Hand-over note: remote control humanoid toy robot

I visited a toy brand that sells only through its own web shop and online marketplaces. They want a humanoid robot for children from six, with a gamepad for small hands. It should seem to walk as it travels, turn on the spot, dance, talk, light its eyes and react to a hand held before its chest. Children will pose its arms and put a small prop of 10 g in its hand.

Most of their returns are for broken arms and robots that fall over. A forced arm must survive. With its arms down, the robot must stand on a 10 degree slope, facing up or down. It will go out by parcel with little padding.

- Volume: 200,000 sets a year.
- Box pocket for the standing robot, arms down: 300 mm high, 200 wide, 125 deep.
- Set with batteries: 500 g at most, for the postage band.
- Speed: at least 0.15 m/s on hard floors.
- Play: one hour on a charge, driving about half of the time.
- Charging: from their stock 5 V lead, with a 3.5 x 1.35 mm barrel plug. The gamepad runs on ordinary household cells.
- Safety: EN 71-1, including 0.34 N m of twist on the head and on either leg, and EN 62115. Replaceable cells must be out of reach without a tool.
- Use: indoors, dry, one child and one robot in a room.

They'll sell it at about 39 euros, so the packed set may cost us 12 euros at most.

The maker is a general toy factory: plastics presses, a tool room, zinc casting, spraying and pad printing, sewing, and long assembly lines. Firms nearby supply circuit boards, pressed and turned metal, springs, rubber, motors, cells, blown bottles and cartons.

---

The note asks for something that looks like walking, at a price that hardly pays for motors. I budget 350 g for the robot and 100 g for the gamepad with its cells.

**Walking without leg motors**

Real steps would need a hip that holds the body over one foot. With the feet 55 mm apart that is 0.35 kg x 9.81 x 27.5 mm = 94 mN m, at two or more driven joints a leg, each with a gearbox and a position sensor. Twelve euros won't carry that. I put wheels under the soles instead, with one motor in each foot, and leave the legs passive. Driven faster in turn, the feet drag the legs to and fro; driven together they glide, and driven against each other they turn the robot.

A stiff leg on a hip pivot would tilt its sole with every stride: at 12 degrees one wheel would hang 46 x sin 12 = 9.6 mm off the floor. So each leg is a parallelogram. The thigh is 53 mm long from hip to knee, and a link runs 13 mm behind it. The sole stays flat, the ankle needs no joint, and shin and foot can be one moulding. Each foot travels 11 mm either way.

**Standing on the slope**

I estimate the centre of mass at 115 mm over the floor. On 10 degrees it moves 115 x tan 10 = 20.3 mm. Axles 46 mm apart give 23 mm either way; 40 mm apart would give 20 and tip. Much longer feet don't fit, because the 125 mm pocket must also hold 22 mm of stride.

This settles where the motors go. In the trunk, two motors of 16 g would sit about 137 mm higher and lift the centre by 32 x 137 / 350 = 12.5 mm, which leaves about half a millimetre. They lie across the ankles.

A size 130 motor runs at 8,000 rpm. Two steps of 46 to 10 and one of 20 to 10 make 42.3 to 1, so the 20 mm tyres turn at 189 rpm and travel at 0.198 m/s. With one 46-to-10 step fewer it would be 0.9 m/s, with less than a quarter of the torque. Idlers of 35 teeth carry the drive to both axles. A foot needs about 0.6 N against its centring spring (an estimate) and 0.2 N to start the robot at 1 m/s². That is 8 mN m at the wheel, against 14 running and 45 at the current limit. The gears are acetal of module 0.5. The two stepped ones run on steel pins, the idlers on stubs of the case. The gearbox has the same pegs on both sides, so one box fits either foot and needs one set of tools.

**One rocker for everything that swings**

Motors for arms and head would more than double the motor count. An upright acetal rocker in the trunk does the work: its knobs run in forks on the hip cranks and the shoulder shafts, and its top turns the head. One leg advances as the other retreats, so the trunk stays midway. A hip stroke of 12 degrees gives 15 at the head and about 22 at the arms. Two springs of 1.2 mm stainless wire centre it all during the short glide that ends each move.

The twist test must not reach the rocker. At the head, two lugs meet notches in the trunk: 0.34 N m at 7.1 mm is 24 N on each, about 5 MPa. At the hip, the crank's lever meets the upper edge of a rib in the shell, 11 mm from the axis: 31 N on 2.2 mm of edge, which will bed in a little.

The leg link is black ABS, bowed forward to run inside the thigh. I want it to bear a shove of 35 N at the foot, ten times the robot's weight. That puts 35 x 90 / 12.7 = 248 N along it. Its I-section, 9 mm deep and 6 wide, lies about 8 mm off the line of force and sees some 34 MPa. That is close to what ABS bears. Its 4 mm rod, loaded about 9 mm out from the pelvis wall, sees 248 x 9 / 6.3 = 354 MPa, more than the soft steel now chosen for it bears; it must be changed to hardened steel, and the shove needs a test.

**Arms that give way**

A tight fit of plastic on plastic would hold a pose until 0.1 mm of wear or shrinkage freed it. I use O-rings squeezed by a fifth. On cords of 1 and 1.5 mm that is 0.2 and 0.3 mm, so an error of 0.1 changes the grip but doesn't lose it. The straight arm with its prop needs about 28 g at 50 mm plus 10 g at 90 mm, or 23 mN m. I aim for a shoulder that slips at 110. It slips all round (overhead, the arm must be lifted 16 degrees to pass the ear), so an arm wrenched forward or back turns on its shaft, and no more than that reaches the rocker. Lift and elbow end at stops, and nothing gives beyond those. A forced arm must survive, so both joints must come apart there before the plastic breaks, and snap together again by hand; the force at which they let go has to be found by test. How the arm's head and the elbow's tongue are to leave their pivots, and go back on them, has still to be worked out. The model below doesn't have this, and it can't be released until the arms are changed.

**Shells**

Blown bodies would be cheap, but they can't carry the half bearings, screw bosses and cradles that I need inside. At 200,000 a year injection moulding in ABS pays for its tools. Trunk, head and limbs are pairs of halves, so bearings are split at the seam and parts are laid in. Walls are mostly 1.5 mm with 1 degree of draft; at the openings in the legs' seams, where core and cavity shut on each other, the steel leans 3.5 degrees. The rocker and the cranks and shafts that it works are acetal, the visor is smoked polycarbonate, and the tyres are TPE on ABS wheels.

**Light in, light out**

Radio would need its own approval and dearer parts. One child in one room can point an infrared gamepad, and the receiver in the chest also sees the light of two emitters thrown back by a hand. A black holder keeps their light from leaking straight across.

One 14500 lithium cell of 600 mAh lies across the trunk. Driving half of the time, the motors average 0.3 A; eyes and logic take 0.12 and speech perhaps 0.1, so it lasts a little over an hour. Leads run from the motors up through knee, thigh and hip, with slack at each pivot. In the robot, only the two motors share a kind of plug, so no plug fits where it does harm. The arms have no wires.

The gamepad has ten keys over two silicone mats with carbon pills, one board, and two AAA cells behind a door that hooks in and has a captive screw. Whether small thumbs reach every key from the grips must be tried with six-year-olds.

**Closing it, and opening it again**

Each leg is built lying open: gearbox, thigh and link go into the outer shin half, the leads are laid in with their plug on, and the inner halves close it. The trunk is built in its back. The head drops in with its rocker, and the shoulder shafts and hips are slipped over the knobs and swung down. The legs slide on, the leads are plugged, and the front goes on with three screws from behind, winding up the hip springs as it closes. The pads close over the arms last. To change the cell, the front comes off again.

**Against the note**

- Pocket: met. 269 mm high of 300; about 180 wide of 200 with a thumb turned outward; 112 deep of 125 at full stride.
- Mass: not shown. 450 g of 500 is my budget; the parts' weights must be added up, and the set weighed.
- Speed: met by calculation when it glides, 0.198 m/s against 0.15. Missed on a low cell when it walks: with one foot driven at a time, the body would make about half of that, so the controller is to let the other foot run on at 0.12 m/s instead of standing, which gives (0.198 + 0.12) / 2 = 0.159 m/s at the cost of slower steps. That is only 6% more than the note asks, and the motors slow down as the cell empties: at 3.4 V it makes about 0.159 x 3.4 / 3.7 = 0.146 m/s. The other foot must then run on faster, and this walk must be timed on a low cell.
- One hour: met on paper with a new cell, 600 mAh / 520 mA = 1.15 hours; to be tested. A cell that has lost a seventh of its capacity falls short, so a fuller one must be found. Driving without a pause drains the cell in about 45 minutes.
- Slope: 2.7 mm in hand on paper, if the mass lies midway between the axles; to be tested, as is whether the gears' friction keeps it from rolling. Play at knees and links lets the trunk lean downhill and eats into that; it must be worked out, and the axles set wider if need be. Both arms held straight forward shift it about 8 mm, and the robot can then tip.
- Twist: stops sized for 0.34 N m; to be tested.
- Forced arms: missed beyond the stops of lift and elbow as drawn; to be tested once those joints let go.
- Prop and parcel drops: to be tested.
- Charging plug, household cells, and cells behind a tool: met, by a 3.5 x 1.35 mm jack for 5 V, two AAA cells, and screws. The rest of EN 71-1 and EN 62115 is to be tested.
- Cost: not costed; the packed set must be priced against the 12 euros before tooling. Two motors, passive legs, infrared and a shared gearbox serve it; 46 screws work against it.

Some weak spots stay open. A 35 N shove on one foot would put 35 x 53 / 11 = 169 N on a hip stop, more than so short an edge bears if the other leg takes no share; lever and rib must meet on a broader face before release. Moves are timed, without encoders, so courses drift. The springs can't roll an idle foot back through its gears, so a robot set down in mid-stride stays so.

design.py (build123d, millimetres) builds the pieces and their assembly, and ends with product, the parts list, where each made piece names the folder of its shop programs. Its other words: bodies: what moves as one, the first standing still; joins: how the copies of a body hold; joints: a tree, each at 0 in the pose drawn; stops: copies that meet at the end of a range; loops: pins that close a linkage; couples: gears, screws, belts and cables; rolls: how it runs on the floor; springs: their two ends; cables: drawn only; order: each copy with the way it comes from, and how far; show: about six seconds of the product at work; along: threaded on before the wire is fixed; beside: lies by the product; bends: pressed aside as the other moves; yearly: how many are made in a year; spec: the ratings, loads, sizes and flows of such a product; drives: what moves each axis; tools: tool points with their payload. Part 1 of 4:

FILE: design.py
"""An infrared-controlled humanoid toy with a wheel drive in each foot, and its gamepad.

x runs to the robot's left, y backward, z up. Limbs are drawn for the left side, with x = 0 on their seam.
Outlines are lists of corners (p, q) or (p, q, radius). side is +1 for the outer, rear or upper half of a shell.
"""

import math
from bisect import bisect
from collections import namedtuple
from functools import cache
from itertools import accumulate

from build123d import *


def both(half):
    """A whole outline from its right half."""
    return [*half, *((-p, *rest) for p, *rest in reversed(half) if p)]


def flipped(points, side):
    return [(side * p, *rest) for p, *rest in points]


def oblong(p0, p1, q0, q1, r=0):
    return [(p0, q0, r), (p1, q0, r), (p1, q1, r), (p0, q1, r)]


def polar(r, angle, about=(0, 0)):
    return about[0] + r * math.cos(math.radians(angle)), about[1] + r * math.sin(math.radians(angle))


def swung(points, angle, to=(0, 0)):
    c, s = polar(1, angle)
    return [(to[0] + p * c - q * s, to[1] + p * s + q * c, *r) for p, q, *r in points]


def apex(a, from_a, b, from_b):
    """The point so far from a and from b, to the left of the line from a to b."""
    base = math.dist(a, b)
    return polar(from_a, math.degrees(math.atan2(b[1] - a[1], b[0] - a[0]) + math.acos((from_a**2 + base**2 - from_b**2) / (2 * from_a * base))), a)


# ---------------------------------------------------------------- Sizes
WALL, RIB = 1.5, 1.1
DRAFT, SLIGHT, SHUT_OFF = 1, 0.6, 3.5  # degrees: on walls, on ribs and pins, and on windows where core and cavity shut on each other
COVE, SMALL_COVE = WALL / 2, WALL / 3  # the radius of inside corners, and where a step leaves less room
PLAY = 0.2  # between mouldings that move on each other
SLIP, PIN_PRESS = 0.12, 0.02  # a pin or peg under its moulded hole, and a knurled shaft's core over its hole
SEAM = 0.01  # where two halves meet

# A tapping screw along an axis. Its head lies toward side; its two bosses meet so far toward the head.
Screw = namedtuple("Screw", "axis at side meet d length floor", defaults=(2.3, 8, 1.5))
SMALL = (2, 6, 1.3)

# O-rings (bore, cord) are the friction springs of the joints that a hand sets
Ring = namedtuple("Ring", "bore cord")
HINGE_RING, SWIVEL_RING, THUMB_RING, SQUEEZE = Ring(7, 1.5), Ring(12, 1), Ring(2, 1), 0.2
HINGE_GAP, SWIVEL_GAP, THUMB_GAP = (o.cord * (1 - SQUEEZE) for o in (HINGE_RING, SWIVEL_RING, THUMB_RING))

# Legs. Thigh and link form a parallelogram that keeps the sole flat.
# Shin and foot are one moulding with an unbroken seam: the ankle disc is ornament and no axis.
LEG_X, HIP_Z, KNEE_Z, LINK_Y, STRIDE = 27.5, 143, 90, 13, 12
KNEE_D, KNEE_FACE, KNEE_PIN_D, TONGUE_D, TONGUE_HALF = 20, 17, 7.2, 18, 10
THIGH_SLOPE, THIGH_AT_HIP, THIGH_INNER, THIGH_SHELF = 0.11, 9.6, 8.7, 130.5
# z, front, back, front chamfer, back chamfer
THIGH_ROWS = [(94, -21, 9, 4, 3), (104, -22.5, 11, 4, 3), (117, -22, 13, 4, 3), (132, -19, 15.5, 4, 3), (145, -14, 17, 3.5, 3), (151.5, -10.5, 13.5, 3.5, 3), (154.5, -4.5, 6.5, 2.5, 2.5)]
THIGH_SCOOP, SCOOP_FLOOR = oblong(-10, 30, 120, 140, 1), 11.7
THIGH_SCREWS = [Screw("x", (-5, 125), 1, -3), Screw("x", (-8, 110), 1, -5)]  # under the panel
HIP_SCREW = Screw("x", (0, HIP_Z), 1, 6.6, 2.3, 8, 1.3)
WIRE_WAY_Z, WIRE_WAY_H, WIRE_SLOT = 151.7, 3, 2.6
PANEL_LEAN, PANEL_T, PANEL_PEG = -12, 2.6, (0.5, 117)
PANEL = [(-9.5, 8.5, 7), (12, 8.5, 6), (12, -7), (10.5, -9.5), (10.5, -21), (12, -23.5), (12, -41, 12), (-12, -41, 12), (-12, -21), (-10.5, -18.5), (-10.5, -8), (-11.5, -6)]
PANEL_VENTS = (-23, -27.5, -32)
LINK = [(15.9, 92.2), (9, 103, 6), (10.6, 119), (12.6, 136, 4), (15.5, 141), (9.6, 143.5), (3, 127, 20), (0, 106, 14), (2.6, 97, 8), (10.5, 87.3)]
LINK_T, LINK_EYE_D, LINK_HUB, ROD_D, LINK_PIN = 6, 7.6, 8, 4, (3, 14)
LINK_WEB, LINK_POCKET = 2.4, [(9.6, 97.6, 1), (6.7, 102.5, 6), (9.6, 130.5, 1), (6.9, 130.5, 1), (5.1, 126.4, 12), (2.3, 106.2, 10), (4.6, 98.1, 5), (7.2, 95, 1)]
# z, front, back, half width, front chamfer, back chamfer
SHIN_ROWS = [(26, -13, 33, 20.3, 6, 5), (39, -15, 32, 20.7, 6, 5), (49, -16.5, 29.5, 20.7, 6, 5.5), (61, -18, 25, 19, 5.5, 6), (73, -21, 19, 17, 5, 5), (83, -23.5, 13, 16, 4, 4), (89, -22, 11, 15.7, 4, 4)]
CUFF_ROWS = [(42, -17.5, -4, 17.5, 6, 2), (45, -19.3, -4, 18.5, 6, 2), (57, -16, -4, 16.5, 6, 2)]
SOLE_Z = 2
# y, underside, top, half width, lower chamfer, upper chamfer
FOOT_ROWS = [(-49.5, 6.5, 17, 7, 2, 3), (-48, 4, 23, 14, 2.5, 4.5), (-44.5, 2.6, 29, 19.8, 3, 6), (-39, SOLE_Z, 33.5, 22.5, 3, 7), (-30, SOLE_Z, 37, 23.4, 3, 7), (-14, SOLE_Z, 40, 23.6, 3, 5.5),
             (10, SOLE_Z, 37, 23.6, 3, 4), (28, SOLE_Z, 35, 23.4, 3, 4), (35, 2.5, 32.5, 20, 3, 4), (40, 4, 24, 14, 2.5, 3.5)]
INSTEP, INSTEP_ROOM = [(-29, 35.9), (-26.5, 40.5, 2), (-13, 44), (-13, 38.5)], [(-27, 34), (-25.3, 39, 1), (-16.3, 41.4), (-15.5, 45), (-9, 45), (-9, 34)]
BUMPER = [(-31, 45), (-32, 24, 5), (-17, 20.5, 6), (-7, 13), (27, 13), (34, 22), (45, 22), (45, 12), (34, 12), (28, 7), (-10, 7), (-18, 15, 5), (-37, 18.5, 7), (-35.5, 45)]
ANKLE, ANKLE_D, ANKLE_FACE = (10, 30), 29, 24.6
KNEE_LUG, LUG_HALF = [(5, 80), (18.5, 80, 3), (21, 99, 1), (16, 99), (11, 94.5), (5, 94.5)], 9
KNEE_SCREW = Screw("x", (0, KNEE_Z), -1, -5)
SHIN_SCREWS = [Screw("x", (-42, 12), -1, -7), Screw("x", (-11, 56), -1, -8), Screw("x", (32.3, 24.7), -1, -8), KNEE_SCREW]

# The drive in each foot: 46/10 x 46/10 x 20/10 = 42.3 to 1, so 8,000 rpm give 189 rpm and 0.2 m/s
MODULE, SHIFT, BACKLASH, SHAFT_D = 0.5, 0.35, 0.06, 2
PINION_TEETH, WHEEL_TEETH, IDLER_TEETH, AXLE_TEETH = 10, 46, 35, 20
GEAR_RATIO = (WHEEL_TEETH / PINION_TEETH) ** 2 * AXLE_TEETH / PINION_TEETH
TYRE_D, RIM_D, TYRE_GRIP, WHEEL_W, WHEEL_WEB, RIM_RIDGE, WHEELBASE, DRIVE_Y = 20, 16, 0.4, 9, 1.4, 0.5, 46, 0
AXLES = [(DRIVE_Y + s * WHEELBASE / 2, TYRE_D / 2) for s in (-1, 1)]
SECOND_GEAR = (DRIVE_Y, 17.5)
REAR_IDLER = apex(SECOND_GEAR, MODULE * (PINION_TEETH + IDLER_TEETH) / 2, AXLES[1], MODULE * (AXLE_TEETH + IDLER_TEETH) / 2)
IDLERS = [(2 * DRIVE_Y - REAR_IDLER[0], REAR_IDLER[1]), REAR_IDLER]
GEAR_LINE = 55
FIRST_GEAR = polar(MODULE * (PINION_TEETH + WHEEL_TEETH) / 2, GEAR_LINE, SECOND_GEAR)
MOTOR_AT = polar(MODULE * (PINION_TEETH + WHEEL_TEETH) / 2, 90, FIRST_GEAR)
MOTOR_D, MOTOR_FLATS, MOTOR_L, MOTOR_FACE = 20, 15, 25, 8.8  # size 130
MOTOR_TAG_Y, MOTOR_TAG_X, MOTOR_TAG_H, TAG_WAY = 3, MOTOR_FACE - MOTOR_L + 1.5, 2.4, 4.1
PINION_L, GEAR_T, GEAR_NOSE, IDLER_T = 3.7, 2, 0.5, 3
SECOND_X, IDLER_X, PINION_X = 5.6, 5.8, 12
FIRST_X, PIN_X, GEAR_PIN_L, IDLER_STUB_D = SECOND_X + PINION_L, 1, 16, 2.8
CASE_FLOOR, CASE_RIM, CASE_WALL, CASE_PEG_D, CASE_PEG_END, AXLE_X, AXLE_L = -5, 16.3, 1.2, 4.2, 20, -7.5, 23.5
CASE_COVE, PIN_SLOT = CASE_WALL / 2, 0.6
CASE_END = WHEELBASE / 2 + TYRE_D / 2 + 2
LID_END = CASE_END - 1  # at the back, where the heel narrows
GEARBOX = [(-CASE_END, 4, 1.8), (CASE_END, 4, 4), (CASE_END, 20, 11), (22, 24, 3), (22, 52.3, 5), (-6, 52.3, 5), (-6, 32.5, 3), (-17, 26.8, 4), (-CASE_END, 21, 10)]
GEARBOX_LID = [GEARBOX[0], (LID_END, 4, 5), (LID_END, 20.3, 11), *GEARBOX[3:]]
GEARBOX_SCREWS = [Screw("x", at, -1, -9.6, *SMALL) for at in ((-20, 28.5), (24.8, 27.8))]

# Trunk: z, half width, depth in front, depth behind, fullness in front, fullness behind
TRUNK_ROWS = [(158, 26.5, 22, 19.5, 3, 3.5), (165, 26.5, 22.5, 19.5, 3, 3.5), (171, 28.8, 24, 21.5, 3, 3.8), (179, 32.3, 26.3, 24.5, 3, 4), (191, 35.6, 28, 27, 3, 3.6), (201, 33.8, 27.5, 27.5, 3.2, 3.4),
              (210, 31, 25, 26.5, 3.3, 3.4), (216, 29, 21, 24, 3.3, 3.4), (221, 26, 14.5, 20.5, 3.2, 3.2), (225, 22, 7, 16, 3, 3)]
NECK_Z, NECK_D, NECK_FLANGE_D = 220, 13, 16.5
NECK_STOP_HALF, NECK_STOP_R = 4, 9.5
NECK_SADDLE = both([(13, NECK_Z, 3), (24, NECK_Z + 10)])
COLLAR_PLAN = [(16.5, 15.3), (16.5, 18.4), (8, 21.9, 20), (-8, 21.9, 20), (-16.5, 18.4), (-16.5, 15.3), (-7.6, 19.4, 20), (7.6, 19.4, 20)]
COLLAR = both([(15.6, 215), (14.6, 222), (12, 225.8, 2)])
BELT, BELT_PROUD, PELVIS_HALF = oblong(-40, 40, 158.8, 164.2), 0.7, 18
# z, half width, depth, chamfer
PELVIS_ROWS = [(129, 8, 8, 2), (135, PELVIS_HALF - 0.5, 12.8, 2), (140, PELVIS_HALF, 18, 2), (162, PELVIS_HALF, 18.5, 2)]
BUCKLE = both([(8.3, 162.5, 1), (14, 153, 1), (11.5, 142, 1), (6, 133.5, 1)])
BADGE = both([(3.2, 153), (5.5, 157), (10, 152), (7.3, 147.5), (7, 140, 1), (4, 137.5, 1)])
BADGE_TAB, BADGE_LINES = both([(3.2, 160.5, 0.8), (4.7, 158.3, 0.8), (2.5, 154.4, 0.8)]), (148.5, 135.6)
PLINTH_CHANNEL = both([(2.8, 168, 0.8), (3.6, 163.6, 0.8)])
PLINTH = both([(5, 183.5, 2), (12, 171, 1), (6, 165), (5, 159.5)])
BACK_PLATE, BACK_PROUD = both([(22.5, 218.4, 2), (25, 192, 8), (24.5, 183, 4), (19, 175, 4), (11, 172, 4), (3, 165.5, 2)]), 1
SOUND_SLOTS, SOUND_SLOT = (183.5, 187.5, 191.5), both([(0, 0, 1), (7.5, 3.2, 0.4), (7.5, 4.8, 0.4), (0, 1.6, 1)])
SEAT_PLATE = both([(10, 162.5, 2), (14, 152, 2), (7, 136, 2)])
HANDLE_Z, HANDLE_H, HANDLE_HALF, HANDLE_Y, HANDLE_BAR = 213.5, 4, 13.5, 36, 3
TRUNK_SCREWS = [Screw("y", (s * 18, 214.5), 1, -9) for s in (1, -1)] + [Screw("y", (0, 150.5), 1, -12)]
GAP, PLATE_T, RELIEF, TRIM_T, PEG_D = 0.1, 1.3, 0.7, 1.2, 2.6
CHEST_PLATE = both([(12.5, 212.5, 2), (19, 220.5), (23, 220.5), (25, 209, 8), (30, 194, 4), (27.5, 178.5, 1), (15.3, 173), (10.5, 180, 2), (6.3, 185.3, 2)])
PECTORALS = [[(21.5, 211), (12.5, 204.5), (17.5, 194.5), (12.3, 182), (15.3, 177), (28.3, 193.5), (23.3, 209)], [(28, 191), (17.5, 177.3), (26.3, 180.3)]]
PLATE_PEGS = [(s * x, z) for s in (1, -1) for x, z in ((17, 183), (10, 209))]
TRIM = [(14, 166.5), (15.8, 171.5), (30, 177.3), (40, 178), (40, 165.3), (24, 165.5)]
TRIM_PEG = (19.5, 169.7)
SENSOR_Z, SENSOR_PITCH, EMITTER_D, RECEIVER_D = 194, 10.3, 7, 8.6
# outline, z, y of the face, y of the flange behind the wall
Button = namedtuple("Button", "outline z face seat")
RESET = Button(both([(3.9, 3.7, 0.6), (3.3, -3.7, 0.6)]), 204.5, -29, -23.6)
POWER = Button([(*polar(5, 60 * k), 0.5) for k in range(6)], 175, -28.3, -22)
BUTTON_TRAVEL, BUTTON_FREE, SWITCH_W, SWITCH_BODY, SWITCH_H = 0.25, 0.3, 6, 3.5, 5

# Inside the trunk
BOARD_Y, BOARD_T, BOARD_Z = -17, 1.2, 189
MAIN_BOARD = both([(20, 21, 1), (20, -16, 1), (15, -21, 1)])
HOLDER_T, SLEEVE_END = 1.3, -27.2
HOLDER_SCREWS = [Screw("y", (s * 17, SENSOR_Z), 1, BOARD_Y - HOLDER_T, 2, 8, BOARD_T + HOLDER_T) for s in (1, -1)]
BOARD_SCREWS = [Screw("y", (s * 8.8, 171.5), 1, BOARD_Y, 2, 6, BOARD_T) for s in (1, -1)]
# The socket's sizes, and its height with the plug in. Only the two motors share a kind, so that no plug fits where it does harm.
Connector = namedtuple("Connector", "ways pitch long deep high mated")
USUAL, WIDE = Connector(2, 2, 5.9, 4.5, 6, 7.8), Connector(3, 2, 7.9, 4.5, 6, 7.8)  # JST PH
SMALLER, CHARGE = Connector(2, 1.5, 4.5, 3.5, 4.5, 5.6), Connector(3, 1.5, 6, 3.5, 4.5, 5.6)  # JST ZH
MICRO = Connector(2, 1.25, 4.25, 3.2, 4.2, 5.7)  # Molex PicoBlade
CONNECTORS = {WIDE: ("Wide socket", "Wide plug"), SMALLER: ("Small socket", "Small plug"), CHARGE: ("Charge socket", "Charge plug"), MICRO: ("Micro socket", "Micro plug"), USUAL: ("Socket", "Plug")}
SOCKETS = {"cell": (WIDE, 7.5, 181), "eyes": (SMALLER, -8.5, 181), "left motor": (USUAL, 15.7, 178), "right motor": (USUAL, -15.7, 178), "charger": (CHARGE, 9.5, 204), "speaker": (MICRO, -10, 204)}
LEAD_PITCH, LEAD_D = 2, 0.9  # 28 AWG
CELL_AT, CELL_D, CELL_L, CRADLE_X = (10, 180.3), 14.4, 52.4, 22.3
SPEAKER_Z, SPEAKER_D, SPEAKER_T, SPEAKER_Y = 195, 27, 4.5, 23
JACK_AT, JACK_SIZE, JACK_NOSE = (18.6, 203), (5.4, 6, 8), (5, 3.4)  # upright, for a 3.5 x 1.35 barrel plug
CHARGE_Y, CHARGE_LAMP, CHARGE_LEADS, LAMP_HOLE_D = 15.6, (JACK_AT[0], 195), (12, 198), 2
CHARGE_BOARD = [(8.3, 212.2, 1), (13.6, 212.2, 1), (15, 209.8, 1), (21.6, 209.8, 1), (23.8, 198, 1), (27, 196.5, 1), (27, 190.3, 1), (9.5, 190.3, 1), (8.3, 200, 1)]
CHARGE_SCREWS = [Screw("y", at, -1, -CHARGE_Y, 2, 6, BOARD_T) for at in ((11.5, 209), (23.8, 193.5))]
LENS_OFFSET = 1  # of the receiver, from the middle of its case
CRANK_D, CRANK_FLATS, CRANK_TIP, CRANK_END, STUB_D, STUB_END = 11, 9, (7.4, 5.6), LEG_X + 5.3, 7.4, 4.2
HIP_SHAFT, LINK_ROD_L, LEAD_FORK = (5, 50), 60, (15.8, 162)
CRANK_R, CRANK_X, LEVER_T, LEVER_HALF, KNOB_D, STOP_R = 15, 12, 2.2, 4.3, 3.8, 11
SPRING_WIRE, SPRING_R, SPRING_TURNS, SPRING_PITCH, SPRING_LEG, SPRING_PEG_R, SPRING_PEG_D, SPRING_X = 1.2, 4.6, 3, 1.3, 9.6, 9, 3.4, 8
SPRING_LEAN = math.degrees(math.asin((SPRING_R - (SPRING_PEG_D + SPRING_WIRE) / 2) / SPRING_PEG_R))
SPINDLE_D, SPINDLE_BEARING_Z, PADDLE_T, PADDLE_HALF = 4.6, 165, 3, 6.8
NECK_TURN = STRIDE * CRANK_R / CRANK_X

# Head: z, half width, depth in front, depth behind, fullness in front, fullness behind
HELMET_ROWS = [(220.6, 12, 21.5, 14, 2.2, 2.5), (225, 16, 24, 18.5, 2.3, 2.6), (231, 19, 24.4, 23.5, 2.35, 2.6), (238, 20.7, 24, 26.8, 2.4, 2.7), (247, 21.1, 23, 26.2, 2.4, 2.8),
               (254, 20.3, 21.3, 24, 2.4, 2.8), (259, 18.2, 18.3, 20.5, 2.4, 2.7), (263, 14.6, 14, 15.8, 2.3, 2.5), (265.8, 9.3, 8.3, 9.4, 2.2, 2.2), (267, 5, 4.5, 5, 2.1, 2.1)]
TEMPLE_X, VISOR_Y = 20.2, -12.4
WINDOW = both([(0, 248.3), (7.6, 252.4), (15.3, 253.7, 0.6), (13.8, 238.5, 1.5), (6, 234, 16)])
BROW = both([(5.3, 256.2, 1), (7.6, 252.9, 1), (0, 248.6, 1)])
CHIN = both([(6, 229.5, 1), (7.3, 225.5, 1), (4, 221.9, 1)])
WINDOW_RIM, RIM_PROUD = 1.5, 0.5
CHEEK_LINES, GROOVE_W, GROOVE_DEEP = [((6.5, 229.3), (16.6, 232.8)), ((12.3, 229.6), (9.4, 223.6))], 1.1, 0.35
HELMET_VENTS, VENT_X, VENT_H = (237.3, 241), (10.2, 14.2), 1.2
CREST_CORNER = [(2.5, 237.5), (9, 244), (11, 244), (20, 252), (20, 237.5)]
CREST = both([(4.8, -19.3, 2), (10.3, -4, 14), (10.3, 14, 14), (6.8, 30)])
# x, front, back, height over the crest's rear end
CREST_END, CREST_ROWS = 238.5, [(-11.5, -23.2, 26.6, 28.3), (-6, -25, 28.2, 29.7), (0, -25.5, 28.7, 30.3), (6, -25, 28.2, 29.7), (11.5, -23.2, 26.6, 28.3)]
TAB_X, TAB_Y, TAB_W, TAB_T, TAB_ROOT_Z, TAB_CATCH_Z, BARB = 6.5, 5, 4, 1, 264.2, 257.3, 0.4  # the crest's two snap tabs
EAR_Z, EAR_D, EAR_TIP, EAR_KEY = 241.5, 21, 26.2, [polar(2.3, a) for a in (0, 90, 180, 270)]
HELMET_SCREWS = [Screw("y", (0, 228.5), 1, -14, *SMALL), Screw("y", (0, 257), 1, -10, *SMALL)]
EYE_BOARD, EYE_Y, EYE_Z, EYE_T, EYE_PEG_X, EYE_PEG_D = both([(12, 8, 1), (14.5, 2.5, 1), (14.5, -8, 1)]), -13, 243.5, 1, 12, 2
EYE_LEADS, LEAD_GRIP_X = (-4, -6.2), -10.5

# Arms. The shoulder's axis rises outward; a runs along it from the pad's inner face.
SHOULDER, SHOULDER_RISE, SOCKET_D = (33.5, 208), 16, 27
LIFT_A, UPPER_ARM, FOREARM = 12.5, 32, 38
SHOULDER_D, SHOULDER_LEVER_A, SHOULDER_LEVER_R, SHOULDER_RIB_A = 9, -18.5, 13, -9.4
PAD_GLAND, SHAFT_END = (1.4, 2.8), 3.75  # the pad's groove for its friction ring, and the end of the shaft's drum
LIFT, BEND, GRIP_OPEN = 90, 90, 75
# a, underside, top, half depth, lower chamfer, upper chamfer
PAD_ROWS = [(0, -15.3, 14, 14, 6, 6), (6, -14, 14.3, 15.3, 6.5, 6.5), (13, -11.5, 14, 15.3, 6.5, 6.5), (18.5, -8.5, 12.6, 13.8, 5, 5.5), (21.5, -6, 10.8, 12, 4, 4.5), (23.3, -3.5, 7.5, 10, 2.6, 2.8)]
PAD_RIDGE = [(5, 13.2), (13, 15.9, 1), (18, 12), (13, 12.6)]
PAD_PANEL, PAD_PROUD = [(1.8, -8.5, 1), (12.8, -7, 1.5), (18.5, 0, 1.5), (18, 8, 1.5), (1.8, 9, 1)], 0.6
PAD_SCREW = Screw("y", (LIFT_A, 0), 1, -7.6, *SMALL)
BALL_D, BALL_HALF, ARM_NECK_D, PIVOT_D = 17, 7, 12, 6.4
ELBOW_D, ELBOW_FACE, ELBOW_HALF = 16, 12, 5.5
ELBOW_SCREW, ARM_PEG = Screw("x", (0, -UPPER_ARM), -1, -3, *SMALL), (0, -19.8)
# z, front, back, half width, front chamfer, back chamfer
UPPER_ROWS = [(-UPPER_ARM, -5, 10.5, 10.5, 2, 3), (-24.5, -8.3, 12, 11, 2.5, 3), (-21.8, -12.5, 12, 11, 3, 3), (-16.5, -10, 9.5, 9.5, 3, 3)]
FOREARM_ROWS = [(0.2 - FOREARM, -9.5, 9.5, 8.5, 3, 3), (-30, -11.5, 11, 10, 3, 3), (-15, -13, 12, 12, 3.5, 3.5), (-8.8, -6, 11.5, 11.3, 2.5, 3)]
FOREARM_SCREW, FOREARM_PEG, CHEVRONS = Screw("x", (0, -27), -1, -1, *SMALL), (0, -15), (-19, -24)
WRIST_D, WRIST_FLANGE = 8, (1.7, 3)
HAND_HALF = 12
HAND_BACK = [(8, -0.8, 2), (13, -11, 9), (12.6, -19.5), (11.5, -19.9), (10.3, -24), (9.2, -24.3), (7, -28), (5.9, -28.2), (4.3, -31, 2), (-11, -35, 0.7)]
HAND_ROOM = [(-12, -1.9), (7, -2.3, 1), (11.5, -11.3, 7), (10.6, -18.5), (3.4, -29.5, 1), (-14, -34.2)]
HAND_RIM = [(-12, -31), (-1.5, -26.8, 4), (3.5, -19.5, 6), (0, -13.5), (0, -0.3)]
PALM_FACE = [(-8.3, -0.8, 1.5), (-8.6, -12.3, 1.5), (-2, -13.3), (1.8, -19.5, 4.5), (-2.4, -25.5, 2.5), (-12.3, -29.6)]
FINGERS = (-6, 0, 6)  # the lines between them
FINGERTIPS = [(-11.9, -30.4), (-11.3, -33.35), (-10.1, -33), (-10.6, -30)]
FLAP, KNUCKLE, KNUCKLE_D = [(1.5, -0.8), (-10.5, -1.2, 5), (-10.5, -11.5, 5), (1.5, -13)], (3.8, -25), 6
PALM_SCREW, PALM_FRONT = Screw("x", (4, -7), -1, -2, *SMALL), -10.3
THUMB_AT, THUMB_Y, THUMB_HALF, THUMB_PIN_L = (-5, -8), -5.6, 3.2, 10
THUMB = [(2, 3, 2.8), (-3.3, 3.2, 2.8), (-9.3, -5.5, 2), (-9, -10.5, 2), (-5.5, -17, 2), (-1.8, -15, 2), (-3.6, -8, 2), (3.4, -2.2, 2.8)]
THUMB_CREASES = [(-9.4, -8.3), (-8.1, -12.7)]
POSE = {"left": (7, 0, 2, 70, 0), "right": (8, 89, 81, 60, 74)}

# Gamepad: x across it, y toward the emitter, z from its seam
GAMEPAD_AT, GAMEPAD_TURN, GAMEPAD_SEAM = (20, -191), 2.3, 14
WING_TOP, DECK_TOP, GRIP_TOP = 11.5, 13, 9
WING = [(10.5, 12, 5), (11, 24, 7), (16, 34, 10), (36, 35, 20), (47, 30.5, 18), (62, 27, 18), (70.5, 11, 22), (67, -12, 44), (69, -26, 34), (74, -42, 13), (67, -48, 8), (44, -38.5, 44), (17, -34, 8), (12, -20, 5)]
GRIP = [(65, -24, 9), (68.5, -56, 40), (63, -80, 22), (44, -78, 22), (30, -52, 40), (21, -24, 9)]
CLUSTER_X, KEY_PITCH, KEY_D, MAIN_KEY_D, DECK_R, DECK_HALF = 32, 16.7, 10.8, 16.3, 25, 22
KEY_SEAT, KEY_FLANGE, KEY_TOP, KEY_TRAVEL = 9, 1.1, 15.2, 1
PILOT_LAMP, PILOT_HOLE_D, REAR_BUMP = (0, 12.2), 1.1, (0, 1 - DECK_HALF)
KEYS = [(s * CLUSTER_X + x, y) for s in (-1, 1) for x, y in ((0, KEY_PITCH), (KEY_PITCH, 0), (0, -KEY_PITCH), (-KEY_PITCH, 0))]
MAIN_KEYS = [(s * CLUSTER_X, 0) for s in (-1, 1)]
# Under and inside it
KEY_BOARD, KEY_BOARD_Z, KEY_BOARD_T = both([(5.5, 14, 1), (5.5, 19, 1), (14, 19, 1), (18, 22.5, 1), (44, 22.5, 2), (55, 8, 2), (55, -8, 2), (44, -22.5, 2), (18, -22.5, 1), (14, -19, 1)]), 1.8, 1.6
KEY_BOARD_TOP, MAT_T, MAT_PEG = KEY_BOARD_Z + KEY_BOARD_T, 1, 12
MAT_REACH, AIR_WAY_W, AIR_WAY_H = KEY_PITCH + 5.6, 1.5, 0.3
KEY_LUG_W, KEY_LUG_H, KEY_LUG_TURN, PILL_D, PILL_T, PILL_GAP = 1.4, 2.2, 45, 3.4, 0.3, KEY_TRAVEL + 0.2
KEY_BOARD_SCREWS = [Screw("z", (s * CLUSTER_X + d, d), -1, -KEY_BOARD_TOP, 2, 6, KEY_BOARD_T) for s in (-1, 1) for d in (MAT_PEG, -MAT_PEG)]
GAMEPAD_SCREWS = [Screw("z", (s * x, y), -1, meet) for s in (-1, 1) for x, y, meet in ((56, 17, -1), (52, -62, 1.5))]
BAY, BAY_ROOF, BAY_WALL, DOOR_T = (24.1, 12.3), -1.8, 1.2, 1.4  # for two IEC R03 cells
DOOR, DOOR_BOSS_D = oblong(-33.3, 31, -14, 14, 2), 6.4
HOOK_W, HOOK_T, HOOK_ROOT, HOOK_REACH = 12, 1.5, 2.8, 2
DOOR_SCREW, DOOR_SCREW_NECK, DOOR_HOLE_D = Screw("z", (-29, 0), -1, GAMEPAD_SEAM - 3.1, 2, 8, 1.3), (1.4, 3), 1.7
AAA_D, AAA_L, AAA_Y, AAA_Z = 10.3, 44.3, 5.7, -7.2
CONTACT_T, CONTACT_W, CONTACT_H, CONTACT_Y, CONTACT_SLOT = 0.25, 11, 10.4, 6.5, 0.6
CONTACT_TAB_W, CONTACT_TAB_RISE, CONTACT_TAB_REACH = 2.6, BAY_WALL + 0.02, 3.2
END_CONTACT, BRIDGE_CONTACT = (CONTACT_W / 2, [0]), (BAY[1] - 0.15, [CONTACT_Y, -CONTACT_Y])  # half width, and where the tabs stand
COIL_WIRE, COIL_D, COIL_TURNS, COIL_FREE, COIL_FITTED = 0.35, 4, 4, 7, 2 * (BAY[0] - CONTACT_T) - AAA_L
EMITTER_Y, EMITTER_PAD_Y, SUPPLY_SOCKET = 20.6, 10.5, (CLUSTER_X + MAT_PEG, -MAT_PEG)


# ---------------------------------------------------------------- Shapes that the pieces are built from
def spot(axis, p, q, h):
    """The point (p, q) of a sketch square to the axis, at h along it."""
    return Vector({"x": (h, p, q), "y": (p, h, q), "z": (p, q, h)}[axis])


def inset(points, by):
    """The outline drawn in by so much; a third number is a corner's radius."""
    corners = [Vector(p[0], p[1]) for p in points]
    turn = math.copysign(1, sum(a.cross(b).Z for a, b in zip(corners, corners[1:] + corners[:1])))
    out = []
    for k, here in enumerate(corners):
        a, b = (here - corners[k - 1]).normalized(), (corners[(k + 1) % len(corners)] - here).normalized()
        moved = here + Vector(-a.Y - b.Y, a.X + b.X) * (turn * by / (1 + a.dot(b)))
        r = points[k][2] if len(points[k]) > 2 else 0
        out.append((moved.X, moved.Y, r and max(r - by * math.copysign(1, turn * a.cross(b).Z), 0.3)))
    return out


def outline(points, place, arcs=True):
    """A closed wire through corners (p, q, radius); place lays a corner into space."""
    corners, ends = [Vector(p[0], p[1]) for p in points], []
    ways = [((corners[k - 1] - c).normalized(), (corners[(k + 1) % len(corners)] - c).normalized()) for k, c in enumerate(corners)]
    halves = [math.acos(max(-1, a.dot(b))) / 2 for a, b in ways]
    runs = [(p[2] if len(p) > 2 else 0) / math.tan(h) for p, h in zip(points, halves)]
    room = [min(1, 0.9 * (c - corners[k - 1]).length / (runs[k] + runs[k - 1] + 1e-9)) for k, c in enumerate(corners)]
    for k, (c, (a, b), h) in enumerate(zip(corners, ways, halves)):
        run = runs[k] * min(room[k], room[(k + 1) % len(corners)])
        middle = c + (a + b).normalized() * (run * (1 - math.sin(h)) / math.cos(h)) if run and arcs else c
        ends.append([place(v.X, v.Y) for v in (c + a * run, middle, c + b * run)])
    edges = []
    for here, ahead in zip(ends, ends[1:] + ends[:1]):
        if here[0] != here[2]:
            edges.append(Edge.make_three_point_arc(*here) if arcs else Edge.make_bezier(*here))
        edges.append(Edge.make_line(here[2], ahead[0]))
    return Wire(edges)


def stack(axis, points, levels, smooth=False):
    """A loft through an outline at levels (h, inset) or (h, inset, rise of h with q)."""
    wires = [outline(inset(points, by), lambda p, q: spot(axis, p, q, h + sum(rise) * q), not smooth) for h, by, *rise in levels]
    return Solid.make_loft(wires, ruled=not smooth)


def slab(axis, points, h0, h1, draft=DRAFT, by=0):
    """An outline extruded from h0 to h1, narrowing by its draft."""
    if not draft:
        return Solid.extrude(Face(outline(inset(points, by), lambda p, q: spot(axis, p, q, h0))), spot(axis, 0, 0, h1 - h0))
    return stack(axis, points, [(h0, by), (h1, by + abs(h1 - h0) * math.tan(math.radians(draft)))])


def turned(axis, at, profile):
    """A profile of (radius, h, corner radius) revolved about the axis through at."""
    wire = outline(profile, lambda r, h: spot(axis, at[0] + 0.6 * r, at[1] + 0.8 * r, h))
    return Solid.revolve(Face(wire), 360, Axis(spot(axis, *at, 0), spot(axis, 0, 0, 1)))


def post(axis, at, h0, h1, d, draft=DRAFT, lead=0):
    """A round post or hole, d across at h0 and narrowing to h1, where lead chamfers it."""
    r = d / 2 - abs(h1 - h0) * math.tan(math.radians(draft))
    tip = [(r, h1 - math.copysign(lead, h1 - h0)), (r - lead, h1)] if lead else [(r, h1)]
    return turned(axis, at, [(0, h0), (d / 2, h0), *tip, (0, h1)])


def beyond(axis, h, side, size=150):
    """All that lies on one side of the level h."""
    return slab(axis, oblong(-2 * size, 2 * size, -2 * size, 2 * size), h, h + side * size, 0)


def joined(*solids):
    return solids[0].fuse(*solids[1:]) if len(solids) > 1 else solids[0]


def row_at(rows, t, smooth):
    """The sizes at t, on curves that pass through the rows and never overshoot them."""
    k = min(max(bisect([r[0] for r in rows], t) - 1, 0), len(rows) - 2)
    rate = lambda j, i: (rows[j + 1][i] - rows[j][i]) / (rows[j + 1][0] - rows[j][0])
    step, out = rows[k + 1][0] - rows[k][0], []
    s = (t - rows[k][0]) / step
    for i in range(1, len(rows[0])):
        own = rate(k, i)
        p, q = (2 * own * o / (own + o) if own * o > 0 else 0 for o in (rate(max(k - 1, 0), i), rate(min(k + 1, len(rows) - 2), i)))
        bow = step * s * (1 - s) * ((1 - s) * (p - own) - s * (q - own)) if smooth and 0 < s < 1 else 0
        out.append(rows[k][i] + own * step * s + bow)
    return out


def faceted(lo, hi, deep, c0, c1, place, past, wall, r=2, crown=(0.07, 0.07), lean=0):
    """Half a section with two chamfered corners, c0 and c1, and crowned flanks."""
    c0, c1, far = max(c0 - wall / 2, 1.3), max(c1 - wall / 2, 1.3), deep * (1 - lean)
    h0, h1, r = deep - 0.7 * c0, far - 0.7 * c1, max(r - wall, 0.8)
    a, b = crown[0] * h0, crown[1] * h1
    corners = [(lo - crown[0] * past, -past), (lo + a, h0, r), (lo + a + c0, deep, r), (hi - b - c1, far, r), (hi - b, h1, r), (hi + crown[1] * past, -past)]
    return outline(corners, place, arcs=False)


def rounded(lo, hi, deep, n, place, past, wall):
    """Half a smooth section; n is 2 for an ellipse and more for a fuller one."""
    half, high = (hi - lo) / 2, deep + past
    lean = min(0.035 * high, 0.4 * half)
    fine = []
    for k in range(201):
        c, s = polar(1, 0.9 * k)
        rise = abs(s) ** (2 / n) if 0 < k < 200 else 0
        fine.append(Vector(lo + half + (half + 0.035 * past - lean * rise) * math.copysign(abs(c) ** (2 / n), c), high * rise - past))
    run = [0, *accumulate((b - a).length for a, b in zip(fine, fine[1:]))]
    spots = [(bisect(run, s := run[-1] * k / 12) - 1, s) for k in range(1, 12)]
    points = [fine[0], *(fine[i] + (fine[i + 1] - fine[i]) * ((s - run[i]) / (run[i + 1] - run[i])) for i, s in spots), fine[-1]]
    ways = [(place(-lean, way * high) - place(0, 0)).normalized() * (run[-1] / 12) for way in (1, -1)]
    points = [place(v.X, v.Y) for v in points]
    return Wire([Edge.make_spline(points, ways, parameters=list(range(13)), scale=False), Edge.make_line(points[-1], points[0])])


def body(rows, along, axis, side, wall, section, smooth=True, count=14, **shape):
    """Half a sculpted body, on one side of its parting, lofted through rows (t, lo, hi, depth, shape...).
    wall draws its skin in (or out, if negative). It reaches a little past the parting, and its ends are drafted."""
    t0, t1 = rows[0][0], rows[-1][0]
    if smooth:
        fine = [(t := t0 + (t1 - t0) * k / 200, *row_at(rows, t, True)[:3]) for k in range(201)]
        run = [0, *accumulate(math.hypot(b[0] - a[0], max(abs(v - u) for u, v in zip(a[1:], b[1:]))) for a, b in zip(fine, fine[1:]))]
        stations = [row_at([(s, f[0]) for s, f in zip(run, fine)], run[-1] * k / (count - 1), False)[0] for k in range(count)]
    else:
        stations = [r[0] for r in rows]
    wires = []
    for t in stations:
        share = (t - t0) / (t1 - t0)
        t += wall * (1 - 2 * share)
        near = [(row_at(rows, min(max(t + wall * s, t0), t1), smooth), wall * c) for c, s in (polar(1, a) for a in range(-90, 91, 5))]
        inner, outer = (min, max) if wall > 0 else (max, min)
        sizes = outer(r[0] + w for r, w in near), inner(r[1] - w for r, w in near), inner(r[2] - w for r, w in near)

        def place(p, h, t=t, tilt=0.025 * (1 - 2 * share)):
            given = {along: t + tilt * h, axis: side * h}
            return Vector([given.get(name, p) for name in "xyz"])

        wires.append(section(*sizes, *row_at(rows, min(max(t, t0), t1), smooth)[3:], place, 1 + abs(wall) / 3, wall, **shape))
    return Solid.make_loft(wires, ruled=not smooth)


def boss(axis, at, side, d, top, wall, edge=1.0, foot=-1.2):
    """A round, hollow swelling of a shell, d across under its face at top."""
    r, h = d / 2 - wall, top - wall
    return turned(axis, at, [(0, side * foot), (r + 0.02 * (h - foot), side * foot), (r, side * h, max(edge - wall, 0)), (0, side * h)])


def sharp_edges(solid, zones, sense):
    """The sharp edges whose middle lies in one of the zones: ridges if sense is 1, and inside corners if it is -1."""
    met, found = {}, []
    for face in solid.faces():
        for edge in face.edges():
            other, middle = met.setdefault(edge, face), edge @ 0.5
            if other is not face:
                a, b = face.normal_at(middle), other.normal_at(middle)
                if a.get_angle(b) > 50 and sense * a.cross(b).dot(edge % 0.5) > 0 and any(zone.is_inside(middle, 0.001) for zone in zones):
                    found.append(edge)
    return found


def coved(room, zones, radius=COVE):
    """A room with its edges rounded within the zones, so that the shell round it has no notch there."""
    return room.solid().fillet(radius, sharp_edges(room, zones, 1))


def blended(skin, zones, radius=COVE):
    """A skin with its inside corners rounded within the zones."""
    return skin.solid().fillet(radius, sharp_edges(skin, zones, -1))


def layer(axis, h0, h1):
    """All that lies between two levels."""
    return slab(axis, oblong(-300, 300, -300, 300), h0, h1, 0)


def half_shell(skin, room, axis, side, inside=(), rooted=()):
    """The skin on one side of the parting, hollowed by the room; what stands inside may reach across the parting. The rooted ribs meet the wall with a radius."""
    void = room.fuse(beyond(axis, SEAM, -side))
    if rooted:
        void = coved(void.cut(*rooted), [part & beyond(axis, 2 * side, side) for part in rooted])
    return skin.fuse(beyond(axis, -0.4 * side, -side, 140)).cut(void.cut(*inside) if inside else void)


def rib(axis, p0, p1, q0, q1, tip, side):
    """A rib that stands on a shell's wall and ends at tip."""
    return slab(axis, oblong(min(p0, p1), max(p0, p1), q0, q1), tip, tip + side * 45, -SLIGHT)


def sleeve(axis, at, tip, side, d):
    """A round boss that stands on a shell's wall and ends at tip."""
    return turned(axis, at, [(0, tip), (d / 2 - 0.3, tip), (d / 2, tip + 0.3 * side), (d / 2 + 0.5, tip + 50 * side), (0, tip + 50 * side)])


def bore(axis, at, mouth, end, d, lead=0.3, draft=0):
    """A hole, d across at its end, with a lead-in at its mouth."""
    way, r = math.copysign(1, end - mouth), d / 2 + abs(end - mouth) * math.tan(math.radians(draft))
    return turned(axis, at, [(0, mouth - 0.2 * way), (r + lead + 0.2, mouth - 0.2 * way), (r, mouth + lead * way), (d / 2, end), (0, end)])


def ring(axis, at, face, deep, d0, d1):
    """A shallow round groove or dish in a face."""
    return turned(axis, at, [(max(d0 / 2 - 0.6, 0), face + deep), (d1 / 2 + 0.6, face + deep), (d1 / 2, face - deep), (d0 / 2, face - deep)])


def level(screw, by):
    return screw.side * (screw.meet + by)


def screw_tube(screw):
    """The sunk boss in which a screw's head lies."""
    return post(screw.axis, screw.at, level(screw, -1), level(screw, 50), 2 * screw.d + 2.3, -0.6)


def screw_well(screw):
    """The holes in it: a socket for the pillar, the shank's way and the head's well."""
    socket, shank, head = screw.d + 0.1, screw.d / 2 + 0.15, screw.d + 0.15
    steps = [(0, -1.2), (socket, -1.2), (socket, 0), (shank, 0), (shank, screw.floor), (head, screw.floor), (head + 0.5, 50), (0, 50)]
    return turned(screw.axis, screw.at, [(r, level(screw, h)) for r, h in steps])


def screw_pillar(screw):
    return sleeve(screw.axis, screw.at, level(screw, 0), -screw.side, 2 * screw.d)


def screw_pilot(screw):
    return bore(screw.axis, screw.at, level(screw, 0), level(screw, screw.floor - screw.length - 0.8), 0.74 * screw.d, 0.15, SLIGHT)


def bosses(screws, side):
    return [screw_tube(s) if s.side == side else screw_pillar(s) for s in screws]


def screw_holes(screws, side):
    return [screw_well(s) if s.side == side else screw_pilot(s) for s in screws]


def screw_place(screw):
    return Plane(spot(screw.axis, *screw.at, level(screw, screw.floor)), z_dir=spot(screw.axis, 0, 0, screw.side)).location


def mirrored(piece):
    with BuildPart() as part:
        add(piece.mirror(Plane.YZ))
    return part.part


# ---------------------------------------------------------------- Legs
def thigh_width(z):
    return THIGH_AT_HIP + THIGH_SLOPE * (HIP_Z - z)


@cache
def thigh_body(side, wall):
    """The thigh's skin, drawn in by wall: it steps in round the knee disc and beside the pelvis."""
    rows = [(z, front, back, thigh_width(z) - max(z - 152.5, 0) if side > 0 else min(thigh_width(z) + 3.5, 15.7), *c) for z, front, back, *c in THIGH_ROWS]
    pockets = [post("x", (0, KNEE_Z), side * (TONGUE_HALF - 0.3 - wall), side * 30, KNEE_D + 1.4 + 2 * wall, -DRAFT)]
    if side < 0:
        pockets += [slab("x", oblong(-40, 40, THIGH_SHELF, 170), wall - THIGH_INNER, -30, -3, -wall),
                    stack("x", THIGH_SCOOP, [(wall - SCOOP_FLOOR, -0.4 * wall), (wall - SCOOP_FLOOR - 7, -0.4 * wall - 7)])]
    r = TONGUE_D / 2
    tongue = [(r - 0.5, KNEE_Z + r), (r, KNEE_Z - r, r), (-17, KNEE_Z - r, 8), (-18.5, KNEE_Z + r)]
    return body(rows, "z", "x", side, wall, faceted).cut(*pockets).fuse(slab("x", tongue, -0.8 * side, side * (TONGUE_HALF - wall), by=wall + 0.2))


def thigh_notches(side):
    """Ways through the seam: for the link at knee and hip, and for the motor's leads, which are laid in with their plug on."""
    link_half = LINK_T / 2 + 0.4
    ways = [slab("x", [(3, KNEE_Z - 11), (20, KNEE_Z - 11), (20, KNEE_Z + 16), (5.5, KNEE_Z + 16)], side * link_half, -2 * side, -SHUT_OFF, 0.1),
            slab("x", oblong(-12.5, -5, KNEE_Z - 12, KNEE_Z - 4.5), 2.5 * side, -2 * side, -SHUT_OFF, 0.1),
            slab("x", oblong(8.5, 25, HIP_Z - 8, HIP_Z + 7), side * (LINK_HUB / 2 + PLAY), -2 * side, -SHUT_OFF, 0.1)]
    leads = slab("x", oblong(-WIRE_SLOT / 2, WIRE_SLOT / 2, WIRE_WAY_Z - WIRE_WAY_H / 2 + 0.3, 156, 0.8), -THIGH_INNER - 0.2, 2, -SHUT_OFF)
    return ways if side > 0 else [*ways, leads]


def crank_section(side, play=0):
    """Two flats key the crank into either half of the thigh."""
    d, flats = CRANK_TIP if side > 0 else (CRANK_D - 0.2, CRANK_FLATS)
    return oblong(-flats / 2 - play, flats / 2 + play, HIP_Z - d / 2 - play, HIP_Z + d / 2 + play, 0.43 * flats)


def thigh_keyway():
    """It has the crank's own draft, and a lead-in toward the pelvis."""
    return stack("x", crank_section(-1, 0.06), [(-THIGH_INNER - 0.3, -0.6), (0.3 - THIGH_INNER, 0), (0.5, 0.1)])


def panel_seat():
    return post("x", HIP_SCREW.at, HIP_SCREW.meet, 20, 7.1, -DRAFT)


@cache
def thigh_half(side):
    hubs = [sleeve("x", (0, HIP_Z), SEAM, side, (CRANK_TIP[0] if side > 0 else CRANK_D) + 2.8), sleeve("x", (0, KNEE_Z), 6.2 * side, side, KNEE_PIN_D + 2.8)]
    room = coved(thigh_body(side, WALL), [layer("z", KNEE_Z + low, KNEE_Z + high) & beyond("x", 0.3 * side, side) for low, high in ((5, 6.5), (7.3, 13))], SMALL_COVE)  # at the step above the knee
    if side < 0:
        room = coved(room, [layer("x", -5, -20) & layer("z", KNEE_Z + KNEE_D, HIP_Z + 15)])
    with BuildPart() as part:
        add(half_shell(thigh_body(side, 0), room, "x", side, rooted=hubs + bosses(THIGH_SCREWS, side)))
        add(thigh_notches(side) + screw_holes(THIGH_SCREWS, side), mode=Mode.SUBTRACT)
        add(bore("x", (0, KNEE_Z), side * TONGUE_HALF, side * 5, KNEE_PIN_D + 1.5 * PLAY), mode=Mode.SUBTRACT)
        if side > 0:
            add(slab("x", crank_section(side, 0.08), -1, CRANK_END - LEG_X, SLIGHT), mode=Mode.SUBTRACT)
            add([panel_seat(), post("x", HIP_SCREW.at, 3, 10, HIP_SCREW.d + 0.3, 0), post("x", PANEL_PEG, 9, 16, PEG_D + 0.1, 0)], mode=Mode.SUBTRACT)
        else:
            add(thigh_keyway(), mode=Mode.SUBTRACT)
            rod = ROD_D / 2 + LINK_Y * math.sin(math.radians(STRIDE)) + 2 * PLAY
            add(slab("x", oblong(LINK_Y - ROD_D / 2 - 0.7, 25, HIP_Z - rod, HIP_Z + rod), -3, -12), mode=Mode.SUBTRACT)
    return part.part


def make_left_thigh_outer():
    return thigh_half(1)


def make_left_thigh_inner():
    return thigh_half(-1)


def make_right_thigh_outer():
    return mirrored(thigh_half(1))


def make_right_thigh_inner():
    return mirrored(thigh_half(-1))


def on_thigh(points, *levels):
    """A layer on the thigh's sloping outer face, through levels (height over it, inset)."""
    return stack("x", swung(points, PANEL_LEAN, (0, HIP_Z)), [(thigh_width(0) + h, by, -THIGH_SLOPE) for h, by in levels])


@cache
def make_left_thigh_panel():
    with BuildPart() as part:
        add(on_thigh(PANEL, (0.04, 0), (PANEL_T - 0.8, 0.3), (PANEL_T, 1.1)))
        add(post("x", HIP_SCREW.at, THIGH_AT_HIP + 1, HIP_SCREW.meet, 7))
        add(post("x", PANEL_PEG, thigh_width(PANEL_PEG[1]) + 1, thigh_width(PANEL_PEG[1]) - 2.3, PEG_D, 0, 0.4))
        add([post("x", HIP_SCREW.at, level(HIP_SCREW, HIP_SCREW.floor), 20, 4.8, -DRAFT), post("x", HIP_SCREW.at, 3, 10, HIP_SCREW.d + 0.3, 0)], mode=Mode.SUBTRACT)
        add([on_thigh(swung(oblong(-5, 5, -1, 1, 0.9), 18, (0, z)), (PANEL_T + 0.3, -0.1), (PANEL_T - 0.7, 0.35)) for z in PANEL_VENTS], mode=Mode.SUBTRACT)
    return part.part


def make_right_thigh_panel():
    return mirrored(make_left_thigh_panel())

def make_leg_link():
    """Bowed forward, so that it runs inside the thigh."""
    half = LINK_T / 2
    with BuildPart() as part:
        add(stack("x", LINK, [(0.1 - half, 0.08), (0, 0), (half - 0.1, 0.08)]))
        add([slab("x", LINK_POCKET, s * half, s * LINK_WEB / 2, 2) for s in (1, -1)], mode=Mode.SUBTRACT)
        for z, long, d in ((HIP_Z, LINK_HUB, ROD_D), (KNEE_Z, LINK_T, LINK_PIN[0])):
            r = LINK_EYE_D / 2
            add(turned("x", (LINK_Y, z), [(0, -long / 2), (r - 0.1, -long / 2), (r, 0.2), (r - 0.1, long / 2), (0, long / 2)]))
            add(bore("x", (LINK_Y, z), -long / 2, 5, d + PLAY), mode=Mode.SUBTRACT)
    return part.part


@cache
def shin_body(side, wall):
    foot = lambda w: body(FOOT_ROWS, "y", "x", side, w, faceted, count=20, r=5, crown=(0.02, 0.14), lean=0.08)
    r = ANKLE_D / 2 - wall
    parts = [body(SHIN_ROWS, "z", "x", side, wall, faceted, count=10, r=3), foot(wall),
             turned("x", ANKLE, [(0, side * 15), (r + 0.5, side * 15), (r, side * (ANKLE_FACE - 2.2 - wall / 2)), (r - 3, side * (ANKLE_FACE - wall)), (0, side * (ANKLE_FACE - wall))]),
             boss("x", (0, KNEE_Z), side, KNEE_D, KNEE_FACE + 0.1 * wall, wall, foot=-0.7),
             slab("x", KNEE_LUG, -0.9 * side, side * (LUG_HALF - wall), by=wall), body(CUFF_ROWS, "z", "x", side, wall, faceted, smooth=False)]
    if wall:
        parts.append(slab("x", INSTEP_ROOM, -0.6 * side, 7.5 * side, 3))
    else:
        parts += [stack("x", INSTEP, [(-0.6 * side, 0), (8 * side, 0.7), (9.5 * side, 1.8)]), foot(-0.5) & slab("x", BUMPER, -0.5 * side, 30 * side, 0.6)]
    return joined(*parts)


def shin_notches(side):
    """Openings for the thigh's tongue, the link and the two wheels."""
    mouth = [(-19.4, KNEE_Z - 11), (5.5, KNEE_Z - 11), (9.1, KNEE_Z - 4.5), (9.1, KNEE_Z - 0.5), (10.8, KNEE_Z - 0.5), (10.8, KNEE_Z + 3), (14, KNEE_Z + 13), (-19.4, KNEE_Z + 13)]
    return [slab("x", mouth, side * (TONGUE_HALF + PLAY), -3 * side, -SHUT_OFF, 0.23),
            slab("x", [(8, KNEE_Z + 2.1), (18.45, KNEE_Z + 2.1), (19.7, KNEE_Z + 12), (8, KNEE_Z + 12)], -3 * side, side * (LUG_HALF - WALL - 0.1), SHUT_OFF),
            *(slab("x", oblong(y - 8.55, y + 8.55, 0, 4.25), side * (WHEEL_W / 2 + 1), -3 * side, -SHUT_OFF) for y, z in AXLES)]


@cache
def shin_half(side):
    link_at, link_face = (LINK_Y, KNEE_Z), LINK_T / 2 + PLAY
    inside = [*bosses(SHIN_SCREWS, side), sleeve("x", (0, KNEE_Z), side * (TONGUE_HALF + PLAY), side, KNEE_PIN_D + 1.6), sleeve("x", link_at, side * link_face, side, LINK_PIN[0] + 3.4),
              *(sleeve("x", at, side * (CASE_PEG_END - 2), side, CASE_PEG_D + 2.4) for at in AXLES)]
    if side > 0:
        inside.append(sleeve("x", (0, KNEE_Z), level(KNEE_SCREW, -1.1), side, KNEE_PIN_D - 0.1))
    with BuildPart() as part:
        add(half_shell(shin_body(side, 0), shin_body(side, WALL).fuse(*shin_notches(side)), "x", side, inside))
        add(screw_holes(SHIN_SCREWS, side) + [bore("x", at, side * (CASE_PEG_END - 2), side * CASE_PEG_END, CASE_PEG_D + PLAY) for at in AXLES], mode=Mode.SUBTRACT)
        add([ring("x", ANKLE, side * ANKLE_FACE, side * 0.4, *d) for d in ((18, 20), (8, 10))], mode=Mode.SUBTRACT)
        add(ring("x", (0, KNEE_Z), side * KNEE_FACE, side * 0.4, 9, 11), mode=Mode.SUBTRACT)
        add(bore("x", link_at, side * link_face, side * (LINK_PIN[1] / 2 + PLAY), LINK_PIN[0] + SLIP), mode=Mode.SUBTRACT)
    return part.part


def make_left_shin_outer():
    return shin_half(1)


def make_left_shin_inner():
    return shin_half(-1)


def make_right_shin_outer():
    return mirrored(shin_half(1))


def make_right_shin_inner():
    return mirrored(shin_half(-1))


# ---------------------------------------------------------------- The drive in each foot
def gear_face(teeth, shift):
    """Involute teeth of 20 degrees, one of them on +x."""
    pitch = MODULE * teeth / 2
    base, root, tip = pitch * math.cos(math.radians(20)), pitch + MODULE * (shift - 1.25), pitch + MODULE * (shift + (0.85 if teeth < 12 else 1))
    involute = lambda r: math.tan(a := math.acos(base / r)) - a
    half = lambda r: math.degrees((math.pi / 2 + 2 * shift * math.tan(math.radians(20)) - BACKLASH / MODULE / 2) / teeth + involute(pitch) - involute(max(r, base)))
    low, edges = max(base, root), []
    for k in range(teeth):
        at = lambda r, s, k=k: polar(r, 360 * k / teeth + s * half(r))
        for s in (-1, 1):
            edges.append(Edge.make_three_point_arc(at(low, s), at((low + tip) / 2, s), at(tip, s)))
            if root < base:
                edges.append(Edge.make_line(at(root, s), at(low, s)))
        edges += [Edge.make_line(at(tip, -1), at(tip, 1)), Edge.make_line(at(root, 1), at(root, -1, k + 1))]
    return Face(Wire(edges))


def make_pinion():
    with BuildPart() as part:
        extrude(gear_face(PINION_TEETH, SHIFT), PINION_L, (0, 0, 1))
        add(bore("z", (0, 0), 0, 5, SHAFT_D - PIN_PRESS, 0.15), mode=Mode.SUBTRACT)
    return part.part


def make_step_gear():
    with BuildPart() as part:
        extrude(gear_face(PINION_TEETH, SHIFT), PINION_L, (0, 0, 1))
        extrude(Pos(0, 0, PINION_L) * gear_face(WHEEL_TEETH, -SHIFT), GEAR_T, (0, 0, 1))
        add(post("z", (0, 0), PINION_L + 1, PINION_L + GEAR_T + GEAR_NOSE, 4.6))
        add(bore("z", (0, 0), 0, 8, SHAFT_D + SLIP, 0.1), mode=Mode.SUBTRACT)
    return part.part


def make_idler_gear():
    with BuildPart() as part:
        extrude(gear_face(IDLER_TEETH, -SHIFT), IDLER_T, (0, 0, 1))
        add(bore("z", (0, 0), 0, 5, IDLER_STUB_D + SLIP, 0.1), mode=Mode.SUBTRACT)
    return part.part


def make_axle_gear():
    with BuildPart() as part:
        extrude(gear_face(AXLE_TEETH, SHIFT), IDLER_T, (0, 0, 1))
        add(post("z", (0, 0), 1, WHEEL_W / 2 - IDLER_X, 4.6))
        add(bore("z", (0, 0), IDLER_T, -3, SHAFT_D - PIN_PRESS, 0.15), mode=Mode.SUBTRACT)
    return part.part


def make_wheel():
    """A ridge round the rim keeps the tyre on. The web runs into hub and rim with a radius."""
    half, r, web = WHEEL_W / 2, RIM_D / 2, WHEEL_WEB / 2
    quarter = [(SHAFT_D / 2 + 0.2, half), (2.3, half), (2.4, web), (r - 1.4, web), (r - 1.3, half), (r - 0.4, half), (r - 0.05, half - 0.6), (r, 1.2), (r + RIM_RIDGE - 0.02, 0.4)]
    with BuildPart() as part:
        with BuildSketch(Plane.XZ) as section:
            Polygon(((SHAFT_D - PIN_PRESS) / 2, half - 0.3), *quarter, (r + RIM_RIDGE, 0), *((p, -q) for p, q in reversed(quarter)), ((SHAFT_D - PIN_PRESS) / 2, 0.3 - half), align=None)
            fillet([corner for corner in section.vertices() if math.isclose(abs(corner.Y), web)], web)
        revolve(axis=Axis.Z)
    return part.part


def make_tyre():
    with BuildPart() as part:
        with BuildSketch(Plane.XZ):
            with Locations(((TYRE_D + RIM_D - TYRE_GRIP) / 4, 0)):
                RectangleRounded((TYRE_D - RIM_D + TYRE_GRIP) / 2, WHEEL_W - 0.6, 0.6)
            with Locations(((RIM_D - TYRE_GRIP) / 2, 0)):
                Polygon((-0.5, -2), (RIM_RIDGE, -0.4), (RIM_RIDGE, 0.4), (-0.5, 2), align=None, mode=Mode.SUBTRACT)
        revolve(axis=Axis.Z)
    return part.part


def steel_pin(d, long):
    with BuildPart() as part:
        Cylinder(d / 2, long, align=(Align.CENTER, Align.CENTER, Align.MIN))
        chamfer(part.edges().filter_by(GeomType.CIRCLE), d / 10)
    return part.part


def make_axle():
    """Knurled under the wheel and its gear; it runs greased in the gearbox."""
    return steel_pin(SHAFT_D, AXLE_L)


def motor_outline(more):
    return oblong(MOTOR_AT[0] - MOTOR_D / 2 - more, MOTOR_AT[0] + MOTOR_D / 2 + more, MOTOR_AT[1] - MOTOR_FLATS / 2 - more, MOTOR_AT[1] + MOTOR_FLATS / 2 + more, 4 + more)


@cache
def gearbox_body(wall):
    """A tray for gears and wheels, and behind it the motor's pocket. Their floors meet the walls with a radius."""
    back, floor = MOTOR_FACE - MOTOR_L - CASE_WALL + wall, CASE_FLOOR - CASE_WALL + wall
    cups = [slab("x", GEARBOX, CASE_RIM + wall, floor, SLIGHT, wall), slab("x", motor_outline(CASE_WALL + PLAY - wall), CASE_FLOOR + 1, back, SLIGHT)]
    case = joined(*(cup.fillet(CASE_COVE + (CASE_WALL - wall) / 2, cup.faces().sort_by(Axis.X)[0].edges()) for cup in cups))
    return case if wall else blended(case, [layer("x", floor - 0.1, floor + 0.01)], CASE_COVE)


def gearbox_notches():
    """Openings for the tyres. The rear one runs out through the case's corner, where the sole rises to the heel."""
    return [slab("x", oblong(y - 9.25, y + back, 3.6, 6.2), CASE_FLOOR + 0.1, CASE_RIM + 1, -SHUT_OFF) for (y, z), back in zip(AXLES, (9.25, 12.4))]


def motor_ribs():
    """They hold the motor's face against the push of the gears."""
    y, z = MOTOR_AT
    ribs = [oblong(y - 15, y + 15, z - RIB / 2, z + RIB / 2), *(oblong(y + s * 6 - RIB / 2, y + s * 6 + RIB / 2, z + 5, z + 10) for s in (1, -1))]
    can = stack("x", motor_outline(0), [(CASE_FLOOR - 2, -0.02), (MOTOR_FACE - 4, -0.02), (MOTOR_FACE, -0.6)])
    return [piece for points in ribs for piece in slab("x", points, MOTOR_FACE - 1, CASE_FLOOR - 1, -SLIGHT).cut(can).solids()]
